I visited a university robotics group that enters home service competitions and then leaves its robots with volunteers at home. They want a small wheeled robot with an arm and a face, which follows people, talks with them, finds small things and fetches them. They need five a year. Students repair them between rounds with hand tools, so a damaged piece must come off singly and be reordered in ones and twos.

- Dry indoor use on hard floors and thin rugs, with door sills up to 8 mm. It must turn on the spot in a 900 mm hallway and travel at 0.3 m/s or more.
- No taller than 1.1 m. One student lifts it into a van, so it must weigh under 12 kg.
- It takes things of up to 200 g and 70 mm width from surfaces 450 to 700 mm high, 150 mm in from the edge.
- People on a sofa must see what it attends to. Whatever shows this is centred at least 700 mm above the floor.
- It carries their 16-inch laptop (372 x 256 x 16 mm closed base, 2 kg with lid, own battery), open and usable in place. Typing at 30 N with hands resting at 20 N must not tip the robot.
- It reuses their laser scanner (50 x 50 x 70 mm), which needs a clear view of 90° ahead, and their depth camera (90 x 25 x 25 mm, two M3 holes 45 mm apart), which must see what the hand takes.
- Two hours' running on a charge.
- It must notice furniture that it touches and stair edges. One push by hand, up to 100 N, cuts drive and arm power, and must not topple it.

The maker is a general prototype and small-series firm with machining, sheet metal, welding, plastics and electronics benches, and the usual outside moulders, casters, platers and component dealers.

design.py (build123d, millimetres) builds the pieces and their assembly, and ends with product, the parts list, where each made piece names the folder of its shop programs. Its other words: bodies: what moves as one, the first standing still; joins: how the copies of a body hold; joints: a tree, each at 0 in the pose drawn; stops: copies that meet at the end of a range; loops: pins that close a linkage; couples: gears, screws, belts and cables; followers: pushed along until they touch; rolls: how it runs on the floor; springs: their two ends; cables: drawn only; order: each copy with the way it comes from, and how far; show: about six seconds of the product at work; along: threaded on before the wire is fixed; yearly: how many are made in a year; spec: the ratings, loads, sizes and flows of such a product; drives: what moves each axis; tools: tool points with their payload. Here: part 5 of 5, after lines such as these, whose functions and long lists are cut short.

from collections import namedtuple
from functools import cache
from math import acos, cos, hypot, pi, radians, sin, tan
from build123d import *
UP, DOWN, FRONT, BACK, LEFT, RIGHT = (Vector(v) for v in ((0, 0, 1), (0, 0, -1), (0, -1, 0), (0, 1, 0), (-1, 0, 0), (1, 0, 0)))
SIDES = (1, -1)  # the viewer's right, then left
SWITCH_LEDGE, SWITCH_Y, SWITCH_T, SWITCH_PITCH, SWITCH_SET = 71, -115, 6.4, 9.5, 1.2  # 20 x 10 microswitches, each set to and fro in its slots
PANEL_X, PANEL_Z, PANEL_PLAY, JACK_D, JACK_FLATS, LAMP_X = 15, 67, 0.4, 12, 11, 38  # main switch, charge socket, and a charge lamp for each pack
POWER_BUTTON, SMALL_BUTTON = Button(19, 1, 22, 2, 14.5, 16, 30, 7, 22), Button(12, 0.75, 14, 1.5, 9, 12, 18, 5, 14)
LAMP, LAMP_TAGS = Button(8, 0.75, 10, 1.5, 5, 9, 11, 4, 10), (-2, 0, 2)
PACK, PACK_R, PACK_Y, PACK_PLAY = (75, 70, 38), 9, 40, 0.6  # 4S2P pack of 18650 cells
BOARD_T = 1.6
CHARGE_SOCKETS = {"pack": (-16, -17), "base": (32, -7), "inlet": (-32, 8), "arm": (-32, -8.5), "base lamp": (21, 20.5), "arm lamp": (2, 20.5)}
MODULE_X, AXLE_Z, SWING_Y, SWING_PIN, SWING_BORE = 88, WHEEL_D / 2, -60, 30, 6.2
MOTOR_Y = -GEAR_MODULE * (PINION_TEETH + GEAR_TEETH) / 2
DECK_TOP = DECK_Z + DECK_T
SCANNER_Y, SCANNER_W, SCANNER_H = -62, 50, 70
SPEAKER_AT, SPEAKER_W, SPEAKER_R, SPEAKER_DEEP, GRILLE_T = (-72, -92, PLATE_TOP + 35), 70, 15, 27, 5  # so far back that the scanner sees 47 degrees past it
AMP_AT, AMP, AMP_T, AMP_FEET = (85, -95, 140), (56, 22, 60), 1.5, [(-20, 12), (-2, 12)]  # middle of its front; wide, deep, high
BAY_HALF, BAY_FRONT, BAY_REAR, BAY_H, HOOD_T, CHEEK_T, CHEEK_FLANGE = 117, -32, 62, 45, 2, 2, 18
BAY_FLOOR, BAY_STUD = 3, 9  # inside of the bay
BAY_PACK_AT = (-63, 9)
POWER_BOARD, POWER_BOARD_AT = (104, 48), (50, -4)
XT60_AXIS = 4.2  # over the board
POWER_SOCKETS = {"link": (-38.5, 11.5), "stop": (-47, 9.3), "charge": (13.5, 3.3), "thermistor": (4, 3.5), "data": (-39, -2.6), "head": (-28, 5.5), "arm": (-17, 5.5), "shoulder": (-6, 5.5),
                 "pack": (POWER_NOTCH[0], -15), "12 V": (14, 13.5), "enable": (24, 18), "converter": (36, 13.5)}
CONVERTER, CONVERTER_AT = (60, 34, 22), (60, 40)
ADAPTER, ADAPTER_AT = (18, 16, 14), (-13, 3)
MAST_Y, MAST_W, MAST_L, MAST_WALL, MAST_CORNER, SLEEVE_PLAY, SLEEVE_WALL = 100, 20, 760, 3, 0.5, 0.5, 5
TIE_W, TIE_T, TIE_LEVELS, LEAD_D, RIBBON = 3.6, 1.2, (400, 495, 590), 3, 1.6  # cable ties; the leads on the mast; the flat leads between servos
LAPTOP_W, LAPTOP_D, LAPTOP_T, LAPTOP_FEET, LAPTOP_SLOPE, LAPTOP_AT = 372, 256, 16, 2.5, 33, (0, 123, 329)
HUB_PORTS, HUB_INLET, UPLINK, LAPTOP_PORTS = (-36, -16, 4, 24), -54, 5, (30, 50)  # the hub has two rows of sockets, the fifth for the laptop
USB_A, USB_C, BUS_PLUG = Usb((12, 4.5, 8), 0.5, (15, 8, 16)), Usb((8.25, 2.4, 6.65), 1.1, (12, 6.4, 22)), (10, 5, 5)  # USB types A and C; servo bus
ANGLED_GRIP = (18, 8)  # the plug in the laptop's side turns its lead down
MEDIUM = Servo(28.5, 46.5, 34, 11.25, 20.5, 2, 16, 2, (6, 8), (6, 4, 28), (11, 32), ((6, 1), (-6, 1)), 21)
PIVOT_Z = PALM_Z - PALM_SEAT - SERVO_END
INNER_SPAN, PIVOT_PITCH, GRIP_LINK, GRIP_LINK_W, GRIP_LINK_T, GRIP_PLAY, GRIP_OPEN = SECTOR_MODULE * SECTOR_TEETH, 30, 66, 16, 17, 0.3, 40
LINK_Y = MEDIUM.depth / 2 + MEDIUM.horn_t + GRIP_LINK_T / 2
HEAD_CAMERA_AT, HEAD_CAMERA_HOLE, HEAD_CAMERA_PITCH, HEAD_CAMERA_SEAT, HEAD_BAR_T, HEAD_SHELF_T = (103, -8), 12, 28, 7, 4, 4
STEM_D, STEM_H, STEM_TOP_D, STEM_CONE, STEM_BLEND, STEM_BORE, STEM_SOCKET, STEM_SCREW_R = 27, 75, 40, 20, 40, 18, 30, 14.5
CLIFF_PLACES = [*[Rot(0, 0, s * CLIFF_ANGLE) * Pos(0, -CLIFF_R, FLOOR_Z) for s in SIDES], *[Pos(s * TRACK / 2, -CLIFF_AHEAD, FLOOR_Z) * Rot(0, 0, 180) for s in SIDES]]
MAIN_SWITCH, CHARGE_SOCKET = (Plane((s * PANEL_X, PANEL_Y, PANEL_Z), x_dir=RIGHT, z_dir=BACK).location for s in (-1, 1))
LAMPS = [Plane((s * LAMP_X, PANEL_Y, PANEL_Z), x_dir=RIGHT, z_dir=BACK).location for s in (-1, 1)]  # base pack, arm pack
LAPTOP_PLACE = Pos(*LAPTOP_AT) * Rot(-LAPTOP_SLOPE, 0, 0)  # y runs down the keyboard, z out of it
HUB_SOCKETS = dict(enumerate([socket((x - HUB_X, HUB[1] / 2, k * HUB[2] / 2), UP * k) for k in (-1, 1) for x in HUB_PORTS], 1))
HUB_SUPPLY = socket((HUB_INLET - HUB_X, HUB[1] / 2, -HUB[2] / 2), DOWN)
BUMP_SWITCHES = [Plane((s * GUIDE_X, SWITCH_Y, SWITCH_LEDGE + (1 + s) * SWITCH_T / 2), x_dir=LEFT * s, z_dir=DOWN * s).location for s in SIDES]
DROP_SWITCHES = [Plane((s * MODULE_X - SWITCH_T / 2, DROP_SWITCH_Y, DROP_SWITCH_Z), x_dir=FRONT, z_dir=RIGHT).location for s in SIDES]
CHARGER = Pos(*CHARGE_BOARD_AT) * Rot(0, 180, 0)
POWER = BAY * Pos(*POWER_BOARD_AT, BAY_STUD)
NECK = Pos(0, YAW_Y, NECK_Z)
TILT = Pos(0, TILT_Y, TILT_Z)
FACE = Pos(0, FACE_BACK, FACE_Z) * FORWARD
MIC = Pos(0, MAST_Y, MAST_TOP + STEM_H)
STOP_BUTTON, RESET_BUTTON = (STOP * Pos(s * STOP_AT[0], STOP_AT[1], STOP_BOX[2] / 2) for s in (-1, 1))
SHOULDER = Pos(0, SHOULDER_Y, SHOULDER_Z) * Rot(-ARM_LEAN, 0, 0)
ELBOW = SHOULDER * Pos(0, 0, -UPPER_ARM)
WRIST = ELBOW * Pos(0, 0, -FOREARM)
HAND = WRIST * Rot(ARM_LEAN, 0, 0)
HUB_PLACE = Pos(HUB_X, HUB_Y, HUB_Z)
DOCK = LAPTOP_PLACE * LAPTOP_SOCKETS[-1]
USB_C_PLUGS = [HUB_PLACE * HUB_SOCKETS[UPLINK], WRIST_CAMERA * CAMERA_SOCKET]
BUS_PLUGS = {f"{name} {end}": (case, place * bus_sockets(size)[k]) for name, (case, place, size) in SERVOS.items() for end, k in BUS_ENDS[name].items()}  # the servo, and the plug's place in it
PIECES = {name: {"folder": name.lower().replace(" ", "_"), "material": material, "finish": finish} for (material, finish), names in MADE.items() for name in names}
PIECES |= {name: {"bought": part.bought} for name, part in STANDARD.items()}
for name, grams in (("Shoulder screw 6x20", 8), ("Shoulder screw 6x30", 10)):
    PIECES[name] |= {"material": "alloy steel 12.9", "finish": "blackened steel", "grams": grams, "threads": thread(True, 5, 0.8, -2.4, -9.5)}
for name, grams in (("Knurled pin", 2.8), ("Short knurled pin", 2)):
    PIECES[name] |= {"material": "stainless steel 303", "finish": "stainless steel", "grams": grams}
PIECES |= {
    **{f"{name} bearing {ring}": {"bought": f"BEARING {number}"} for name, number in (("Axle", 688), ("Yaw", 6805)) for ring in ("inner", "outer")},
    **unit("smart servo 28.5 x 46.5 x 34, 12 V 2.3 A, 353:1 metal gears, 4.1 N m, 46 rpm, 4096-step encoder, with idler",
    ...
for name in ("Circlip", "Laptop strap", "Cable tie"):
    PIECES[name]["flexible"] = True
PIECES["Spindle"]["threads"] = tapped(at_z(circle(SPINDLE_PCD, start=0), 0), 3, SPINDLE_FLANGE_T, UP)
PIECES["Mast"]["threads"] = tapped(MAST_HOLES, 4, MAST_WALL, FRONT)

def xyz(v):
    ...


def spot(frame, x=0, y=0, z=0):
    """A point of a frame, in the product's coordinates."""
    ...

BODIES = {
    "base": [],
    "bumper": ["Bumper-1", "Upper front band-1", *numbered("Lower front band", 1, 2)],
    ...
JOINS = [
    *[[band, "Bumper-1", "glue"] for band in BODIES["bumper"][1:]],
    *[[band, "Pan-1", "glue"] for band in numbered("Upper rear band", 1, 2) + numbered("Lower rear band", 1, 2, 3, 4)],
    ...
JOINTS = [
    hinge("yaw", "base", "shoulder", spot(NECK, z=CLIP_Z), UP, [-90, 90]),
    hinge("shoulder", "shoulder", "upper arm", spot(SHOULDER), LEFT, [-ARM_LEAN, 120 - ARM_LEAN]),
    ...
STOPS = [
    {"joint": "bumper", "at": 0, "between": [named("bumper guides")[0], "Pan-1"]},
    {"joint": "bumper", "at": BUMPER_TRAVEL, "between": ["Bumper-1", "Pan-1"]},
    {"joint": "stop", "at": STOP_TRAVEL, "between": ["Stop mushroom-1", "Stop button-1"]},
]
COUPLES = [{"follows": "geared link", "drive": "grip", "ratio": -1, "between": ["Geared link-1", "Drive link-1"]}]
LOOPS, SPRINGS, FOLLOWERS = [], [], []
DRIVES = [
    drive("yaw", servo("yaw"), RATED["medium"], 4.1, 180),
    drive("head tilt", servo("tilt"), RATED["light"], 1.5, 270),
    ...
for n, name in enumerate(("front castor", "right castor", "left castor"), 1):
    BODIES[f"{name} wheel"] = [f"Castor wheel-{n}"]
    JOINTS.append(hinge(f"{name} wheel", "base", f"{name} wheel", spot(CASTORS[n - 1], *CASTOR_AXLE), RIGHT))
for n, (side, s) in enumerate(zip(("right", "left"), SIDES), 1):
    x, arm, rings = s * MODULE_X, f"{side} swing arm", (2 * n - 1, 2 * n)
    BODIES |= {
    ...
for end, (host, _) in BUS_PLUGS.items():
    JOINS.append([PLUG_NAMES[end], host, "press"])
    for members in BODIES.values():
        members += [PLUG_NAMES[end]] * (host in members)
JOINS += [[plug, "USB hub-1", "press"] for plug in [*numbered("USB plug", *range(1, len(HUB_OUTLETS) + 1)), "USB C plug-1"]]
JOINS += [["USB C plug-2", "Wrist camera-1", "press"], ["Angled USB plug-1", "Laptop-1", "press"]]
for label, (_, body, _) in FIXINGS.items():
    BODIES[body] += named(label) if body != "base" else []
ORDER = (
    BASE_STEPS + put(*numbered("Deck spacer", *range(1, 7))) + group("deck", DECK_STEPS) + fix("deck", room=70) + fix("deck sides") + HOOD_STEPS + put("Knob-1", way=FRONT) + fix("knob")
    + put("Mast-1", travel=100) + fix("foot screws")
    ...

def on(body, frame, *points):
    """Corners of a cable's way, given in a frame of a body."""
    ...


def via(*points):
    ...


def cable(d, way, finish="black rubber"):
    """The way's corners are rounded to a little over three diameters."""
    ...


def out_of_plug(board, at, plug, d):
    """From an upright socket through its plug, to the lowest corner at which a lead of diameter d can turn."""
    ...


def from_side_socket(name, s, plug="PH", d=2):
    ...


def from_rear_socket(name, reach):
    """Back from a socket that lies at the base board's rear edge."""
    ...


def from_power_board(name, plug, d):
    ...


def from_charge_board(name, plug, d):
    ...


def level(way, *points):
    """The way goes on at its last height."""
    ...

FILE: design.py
def climb(way, z):
    """The way goes on plumb to the height z."""
    return way + via((way[-1][1].X, way[-1][1].Y, z))


def from_servo(end, body, reach=12, across=0):
    return on(body, BUS_PLUGS[end][1], (across, 0, 0.5), (across, 0, reach))


def from_usb(n, reach=11):
    """Out of the plug in the hub's nth socket."""
    grip = (USB_C if n == UPLINK else USB_A).grip[2]
    return on("base", HUB_PLACE * HUB_SOCKETS[n], (0, 0, grip), (0, 0, grip + reach))


def to_hub(x, z):
    """Through the hood's rear notch, up between the mast foot's wings, and out over a brace at the height z."""
    return via((x, BAY_REAR - 8, LEVEL_C), (x, 70, LEVEL_C), (x, 70, z))


def to_mast(lane, z, top):
    """Through the hood's rear notch at the height z, and up in front of the sleeves of foot and beam, where no finger comes."""
    x = lane * (LEAD_D + 0.2)
    return via((x, BAY_REAR - 8, z), (x, 79.5, z), (x, 79.5, top))


def up_mast(face, lane, start, end):
    """Along one face of the mast, on which the leads lie side by side."""
    at = Vector(0, MAST_Y, 0) + face * (MAST_W + LEAD_D) / 2 + UP.cross(face) * lane * LEAD_D
    return via(at + UP * start, at + UP * end)


def through_forearm(x):
    return on("forearm", ELBOW, (x, 25, -37), (x, 5, -55), (x, 5, -75))


PALE = "#dcdac8 plastic"
LEVEL_A, LEVEL_B, LEVEL_C = (DECK_TOP + z for z in (21, 27, 34))  # of the cables that leave the bay
LINK_PLUG, CHARGE_PLUG = from_power_board("link", "XH", 3.5), from_power_board("charge", "XH", 2.5)[:1]
BASE_CABLES = [
    cable(3.5, level(from_charge_board("pack", "VH", 3.5), (-CHARGE_SOCKETS["pack"][0], PACK_Y + PACK[1] / 2))),
    cable(3.5, level(climb(level(from_charge_board("base", "XT30", 3.5), (-56, 90)), 66), (-32, 33)) + from_rear_socket("supply", 17)[::-1]),
    cable(3, level(climb(level(from_charge_board("inlet", "XH", 3), (50, 90)), PANEL_Z), (PANEL_X, 112)) + on("base", CHARGE_SOCKET, (0, 0, -18.5))),
    cable(2.5, climb(level(climb(level(from_charge_board("arm", "XH", 2.5), (48, 79)), 72), (9, 39)), 134) + climb(CHARGE_PLUG, 134)[::-1]),
    cable(3.5, from_rear_socket("switch", 18) + via((-42, 50, 72), (-PANEL_X, 95, PANEL_Z)) + on("base", MAIN_SWITCH, (0, 0, -POWER_BUTTON.depth))),
    cable(3.5, from_rear_socket("link", 11) + via((10, 31, 66)) + level(LINK_PLUG, (10, 31))[::-1]),
    cable(3, level(climb(level(from_rear_socket("scanner", 10), (5, 25.5)), 115.5), (-2.5, 12), (-2.5, SCANNER_Y + SCANNER_W / 2))),
    cable(3, climb(level(from_rear_socket("hub", 13), (12, 37), (-9, 43)), LEVEL_C) + to_hub(-6, 148) + via((-30, 73, 148)) + on("base", HUB_PLACE * HUB_SUPPLY, (0, 0, 34), (0, 0, 0))),
    cable(3, climb(from_rear_socket("usb", 34), LEVEL_C) + to_hub(2, 153) + via((27, 75, 153), (27, 119, 155)) + from_usb(3)[::-1]),
]
for name, lamp, s in zip(("base lamp", "arm lamp"), LAMPS, SIDES):
    for tag in LAMP_TAGS:  # a lamp comes with three loose wires: green, anode, red
        (x, y), behind = CHARGE_SOCKETS[name], 138 + 0.7 * s * tag
        BASE_CABLES.append(cable(1.2, level(out_of_plug(CHARGER, (x - tag, y), "PH", 2), (tag - x, behind)) + via((lamp.position.X + tag, behind, 50), (lamp.position.X + tag, behind, PANEL_Z))
                                 + on("base", lamp, (tag, 0, -LAMP.depth - LAMP.tabs))))
for n, (side, s) in enumerate(zip(("right", "left"), SIDES)):
    BASE_CABLES += [
        cable(3, on(f"{side} swing arm", Pos(0, 0, AXLE_Z), (s * 8, MOTOR_Y - 12, 0), (s * 8, SWING_Y, 0)) + via((s * 64, SWING_Y, AXLE_Z)) + level(from_side_socket("motor", s, "XH", 3), (s * 64, SWING_Y))[::-1]),
        cable(2, on("base", CLIFF_PLACES[n], (0, 0, 10), (0, 0, 54)) + level(from_side_socket("inner cliff", s), (s * 27, -90))[::-1]),
        cable(2, on("base", CLIFF_PLACES[n + 2], (0, 0, 10), (0, 0, 37)) + via((s * 100, -96, 54), (s * 70, -96, 60)) + level(from_side_socket("outer cliff", s), (s * 52, -84))[::-1]),
        cable(2, on("base", BUMP_SWITCHES[n], (8.3, -7.1, SWITCH_T / 2), (28, -7.1, SWITCH_T / 2)) + climb(from_side_socket("bump", s)[:1], 74.2)[::-1]),
        cable(2, on("base", DROP_SWITCHES[n], (0.8, -9.3, SWITCH_T / 2), (0.8, -22.4, SWITCH_T / 2)) + via((s * 68, -78, 78.5)) + level(from_side_socket("drop", s), (s * 54, -66))[::-1]),
    ]
AMP_LEADS, SPEAKER_LEAD = Pos(*AMP_AT) * Pos(-13, 0, -15), Pos(*SPEAKER_AT) * Pos(0, 0, -20)
PACK_FACE, CONVERTER_END, ADAPTER_TOP = BAY_PACK_AT[0] + PACK[0] / 2, CONVERTER_AT[0] + CONVERTER[0] / 2, DECK_TOP + BAY_STUD + ADAPTER[2]
PACK_PLUG = POWER * Pos(*POWER_SOCKETS["pack"], BOARD_T + XT60_AXIS)
BAY_CABLES = [
    cable(4, on("base", PACK_PLUG, (10, 0, 0), (-24, 0, 0)) + via((PACK_FACE, PACK_PLUG.position.Y, 118))),
    cable(1.5, level(climb(from_power_board("thermistor", "XH", 1.5)[:1], 118.5), (48, -12), (PACK_FACE, -12))),
    *[cable(4, level(climb(level(from_power_board(name, "XT30", 4), (106, y)), 107.6), (CONVERTER_END, y))) for name, y in (("converter", 27), ("12 V", 33))],
    cable(2, level(from_power_board("enable", "PH", 2), (POWER_BOARD_AT[0] + POWER_SOCKETS["enable"][0], CONVERTER_AT[1] - CONVERTER[1] / 2))),
    cable(2, via((ADAPTER_AT[0], -2, ADAPTER_TOP), (ADAPTER_AT[0], -2, 122)) + climb(from_power_board("data", "PH", 2)[:1], 122)[::-1]),
    cable(3, via((ADAPTER_AT[0], 7, ADAPTER_TOP), (ADAPTER_AT[0], 7, LEVEL_C), (-4, 28, LEVEL_C)) + to_hub(-2, 153) + via((-27, 75, 153), (-27, 119, 155)) + from_usb(2)[::-1]),
    cable(3, via((-2, SCANNER_Y + SCANNER_W / 2, 128), (-2, -22, 128), (-21, -8, 131), (-21, 48.5, 123), (-64, 48.5, 123), (-64, 48.5, 146), (-40, 66, 158)) + from_usb(1)[::-1]),
    cable(3, on("base", AMP_LEADS, (1.5, 12.2, 1), (1.5, 34, 1)) + via((72, -40, 128), (72, -20, LEVEL_C), (74, 34, LEVEL_C), (20, 46, LEVEL_C)) + to_hub(6, 148) + via((31, 71, 148), (31, 120, 149)) + from_usb(4, 18)[::-1]),
    cable(2.5, on("base", AMP_LEADS, (-1.6, 12.2, 1.5), (-1.6, 34, 1)) + via((40, -34.5, 120), (-40, -34.5, 120)) + on("base", SPEAKER_LEAD, (0, 44, 0), (0, 7.4, 0))),
]
MAST_CABLES = [
    cable(LEAD_D, level(from_power_board("stop", "XH", LEAD_D), (-3.5, 20)) + via((-4, 38, LEVEL_A + 1)) + to_mast(-0.5, LEVEL_A, 268) + via((-13, 87, 286)) + up_mast(LEFT, 1, 304, 660) + via((-23, 98, 700), (-23, 118, 725))
          + on("base", STOP_BUTTON, (0, 0, -60), (0, 0, -28))),
    # The reset button's two wires: to a tag of the stop button, and to the stop lead's feed core where the cores fan out
    cable(1.5, on("base", RESET_BUTTON, (-3, 0, -23), (-3, 0, -41)) + on("base", STOP_BUTTON, (4.4, 6.7, -41), (4.4, 6.7, -34))),
    cable(1.5, on("base", RESET_BUTTON, (3, 0, -23), (3, 0, -45)) + on("base", STOP_BUTTON, (2.4, 0, -45), (2.4, 0, -28))),
    cable(LEAD_D, level(from_power_board("head", "VH", LEAD_D), (19, 16)) + via((14, 43, LEVEL_B)) + to_mast(-1.5, LEVEL_B, 258) + via((-13, 87, 270)) + up_mast(LEFT, 0, 290, 645)
          + via((-28, 106, 690), (-30, 88, 798), (-32, 62, 798)) + from_servo("yaw in", "base", 15)[::-1], PALE),
    cable(RIBBON, from_servo("yaw out", "base") + via((-28, 30, 794)) + on("head", TILT, (-26, 20.4, MEDIUM.socket_z)) + from_servo("tilt in", "head", 6)[::-1], PALE),
    cable(LEAD_D, on("head", FACE, (*HEAD_CAMERA_AT, -HEAD_CAMERA_SEAT - 10), (*HEAD_CAMERA_AT, -36)) + on("head", TILT, (30, 16, 4)) + via((30, 40, 759), (28, 90, 759), (27, 116, 708), (-1.5, 116, 655))
          + up_mast(BACK, 0.5, 620, 280) + from_usb(7, 24)[::-1]),
    cable(LEAD_D, on("base", MIC, (0, 0, 7), (0, 0, 20 - STEM_H), (22, 0, 20 - STEM_H)) + via((22, 102, 705), (18, 113, 672)) + up_mast(BACK, -0.5, 645, 280) + from_usb(8, 24)[::-1]),
    cable(3, from_usb(UPLINK, 12) + on("base", LAPTOP_PLACE, (-50, LAPTOP_PORTS[1], -26)) + on("base", DOCK, (0, -35.5, ANGLED_GRIP[1] / 2), (0, USB_A.grip[1] / 2 - ANGLED_GRIP[0], ANGLED_GRIP[1] / 2))),
]
ARM_CABLES = [
    cable(LEAD_D, level(from_power_board("shoulder", "VH", LEAD_D), (27, 20)) + via((23, 44, LEVEL_A)) + to_mast(0.5, LEVEL_A, 272) + up_mast(FRONT, -0.5, 305, 612)
          + via((-1, 56, 650)) + from_servo("shoulder in", "shoulder", 12)[::-1], PALE),
    cable(RIBBON, from_servo("shoulder out", "shoulder", 7) + from_servo("twin in", "shoulder", 7)[::-1], PALE),
    cable(LEAD_D, level(from_power_board("arm", "VH", LEAD_D), (23, 17)) + via((18, 45, LEVEL_B)) + to_mast(1.5, LEVEL_B, 272) + up_mast(FRONT, 0.5, 305, 628)
          + via((2, 56, 660)) + on("shoulder", NECK, (1, 8, -12), (0, -10, -12), (0, -72, -8)) + on("upper arm", SHOULDER, (0, -11, -9), (0, -1.6, -18), (0, -1.6, -44), (2, 2, -60))
          + on("upper arm", ELBOW, (2, 2, 76), (3, 30, 62)) + from_servo("elbow in", "upper arm", 14)[::-1], PALE),
    cable(RIBBON, from_servo("elbow out", "upper arm", 24) + on("upper arm", ELBOW, (2, 46, 6), (2, 54, -37)) + through_forearm(2) + on("forearm", WRIST, (2.5, 20.7, 57), (6, 20.7, 42)) + from_servo("wrist in", "forearm", 6)[::-1], PALE),
    cable(RIBBON, from_servo("wrist out", "forearm", 6) + on("forearm", WRIST, (-25, 20.7, MEDIUM.socket_z), (-25, -16, 12)) + on("hand", HAND, (-25, 6, -16)) + from_servo("grip in", "hand", 9)[::-1], PALE),
    cable(LEAD_D, from_usb(6, 24) + via((-12.5, 113, 280)) + up_mast(LEFT, -1, 298, 600) + via((-15.5, 102, 618), (-15, 78, 650), (-8, 52, 663))
          + on("shoulder", NECK, (-2, 0, -21), (0, -15, -21), (0, -40, -18)) + on("upper arm", SHOULDER, (0, 1.6, -2), (0, 1.6, -44), (-2, 6, -60)) + on("upper arm", ELBOW, (-2, 6, 76), (-1, 42, 58), (-2, 56, 10))
          + through_forearm(-2) + on("forearm", WRIST, (-2, 20, 57), (-28, 20, 44)) + on("hand", HAND, (-30, 12, 2), (-30, 12, -20))
          + on("hand", USB_C_PLUGS[1], (0, 0, USB_C.grip[2] + 11), (0, 0, USB_C.grip[2]))),
]
# Rails
#   24 V, 2.5 A, from the charge socket, through a 3 A fuse onto a suppressor and 100 uF: two chargers on the charge board. Each gives its pack 1 A up to 16.7 V, ends the charge, and waits while the pack's thermistor is hot or cold.
#   14.4 V base pack, 5 A fuse and cord interlock on the charge board, main switch: base board, scanner (0.3 A), USB hub (1.1 A); through the base relay the two wheel drivers (1.2 A each, pulsed to 12 V).
#   5 V, 1 A, from the base board's regulator: controller, gyroscope, wheel encoders, cliff sensors, bump and drop switches.
#   14.4 V arm pack, 15 A fuse, arm relay on the power board: the converter, whose 12 V, 15 A feed three servo buses through a slow 5 A fuse each.
#   5 V, 3 A, from the hub: both cameras, microphones, amplifier, bus adapter. The laptop runs on its own battery.
# Drivers, inputs and their cables
#   Wheel motors and their encoders: a DRV8871 each on the base board, one six-core lead each. Cliff, bump and drop sensors: its inputs, one lead each.
#   Servos have their drivers and encoders inside, and no brakes. Shoulder bus: both shoulder servos (4.2 A). Arm bus: elbow, wrist, grip (5 A). Head bus: yaw, tilt (3.7 A).
#   The reset button pulls both relays in from a fused feed, and the base relay's second contact holds them. The main switch drops both.
#   The stop button has a contact in the live side of each coil, so a lead that chafes to ground stops the robot; the base coil's contact also shuts the converter off.
#   While the charge cord is in, the interlock parts the base from its pack: both relays are out, and the packs charge with no load. Each charger has a lamp on the rear panel, on three wires.
#   The controller reads both packs, both relays' outputs and the stop button. It parks the arm before its pack is flat, and finds a welded contact.
#   Cameras, scanner, microphones, amplifier, bus adapter and base board reach the laptop through the hub. The scanner sees over 45 degrees to each side of straight ahead, between speaker and amplifier.
CABLES = BASE_CABLES + BAY_CABLES + MAST_CABLES + ARM_CABLES

product = {
    "name": "Home service mobile manipulator",
    "yearly": 5,
    "pieces": PIECES,
    "bodies": BODIES,
    "joins": JOINS,
    "joints": JOINTS,
    "stops": STOPS,
    "loops": LOOPS,
    "couples": COUPLES,
    "springs": SPRINGS,
    "followers": FOLLOWERS,
    "drives": DRIVES,
    "tools": [{"on": "Finger-1", "at": spot(HAND, -INNER_SPAN / 2, LINK_Y, PIVOT_Z - GRIP_LINK - 60), "payload_kg": 0.2}],
    "rolls": {"along": xyz(FRONT), "wheels": [["right wheel", "Tyre-1"], ["left wheel", "Tyre-2"], ["front castor wheel", "Castor wheel-1"], ["right castor wheel", "Castor wheel-2"], ["left castor wheel", "Castor wheel-3"]]},
    "cables": CABLES,
    "order": ORDER,
    "show": [
        {"move": {"roll": 200, "head tilt": 20, "elbow": 75, "wrist": 15}, "seconds": 1.5},
        {"move": {"shoulder": 55, "elbow": 20, "wrist": 15, "grip": GRIP_OPEN, "head tilt": 5}, "seconds": 1.2},
        {"move": {"grip": 15}, "seconds": 0.6},
        {"move": {"shoulder": 45, "elbow": 60, "wrist": -15, "yaw": 55, "head tilt": -15}, "seconds": 1.4},
        {"move": {"grip": GRIP_OPEN}, "seconds": 0.6},
        {"move": {"shoulder": 0, "elbow": 0, "wrist": 0, "yaw": 0, "grip": 0, "head tilt": 0}, "seconds": 1.5},
    ],
    "spec": {"grams": 10100, "volts": 14.4, "run_hours": 2, "size": [None, None, 953],
             "loads": [{"on": "Laptop-1", "newtons": 30, "way": xyz(DOWN), "at": spot(LAPTOP_PLACE, 0, 100, LAPTOP_T)},  # typing
                       {"on": "Laptop-1", "newtons": 20, "way": xyz(DOWN), "at": spot(LAPTOP_PLACE, 0, 208, LAPTOP_T)},  # hands resting by the touch pad
                       {"on": "Stop mushroom-1", "newtons": 100, "way": xyz(DOWN), "at": spot(STOP_BUTTON, z=27)}]},
}
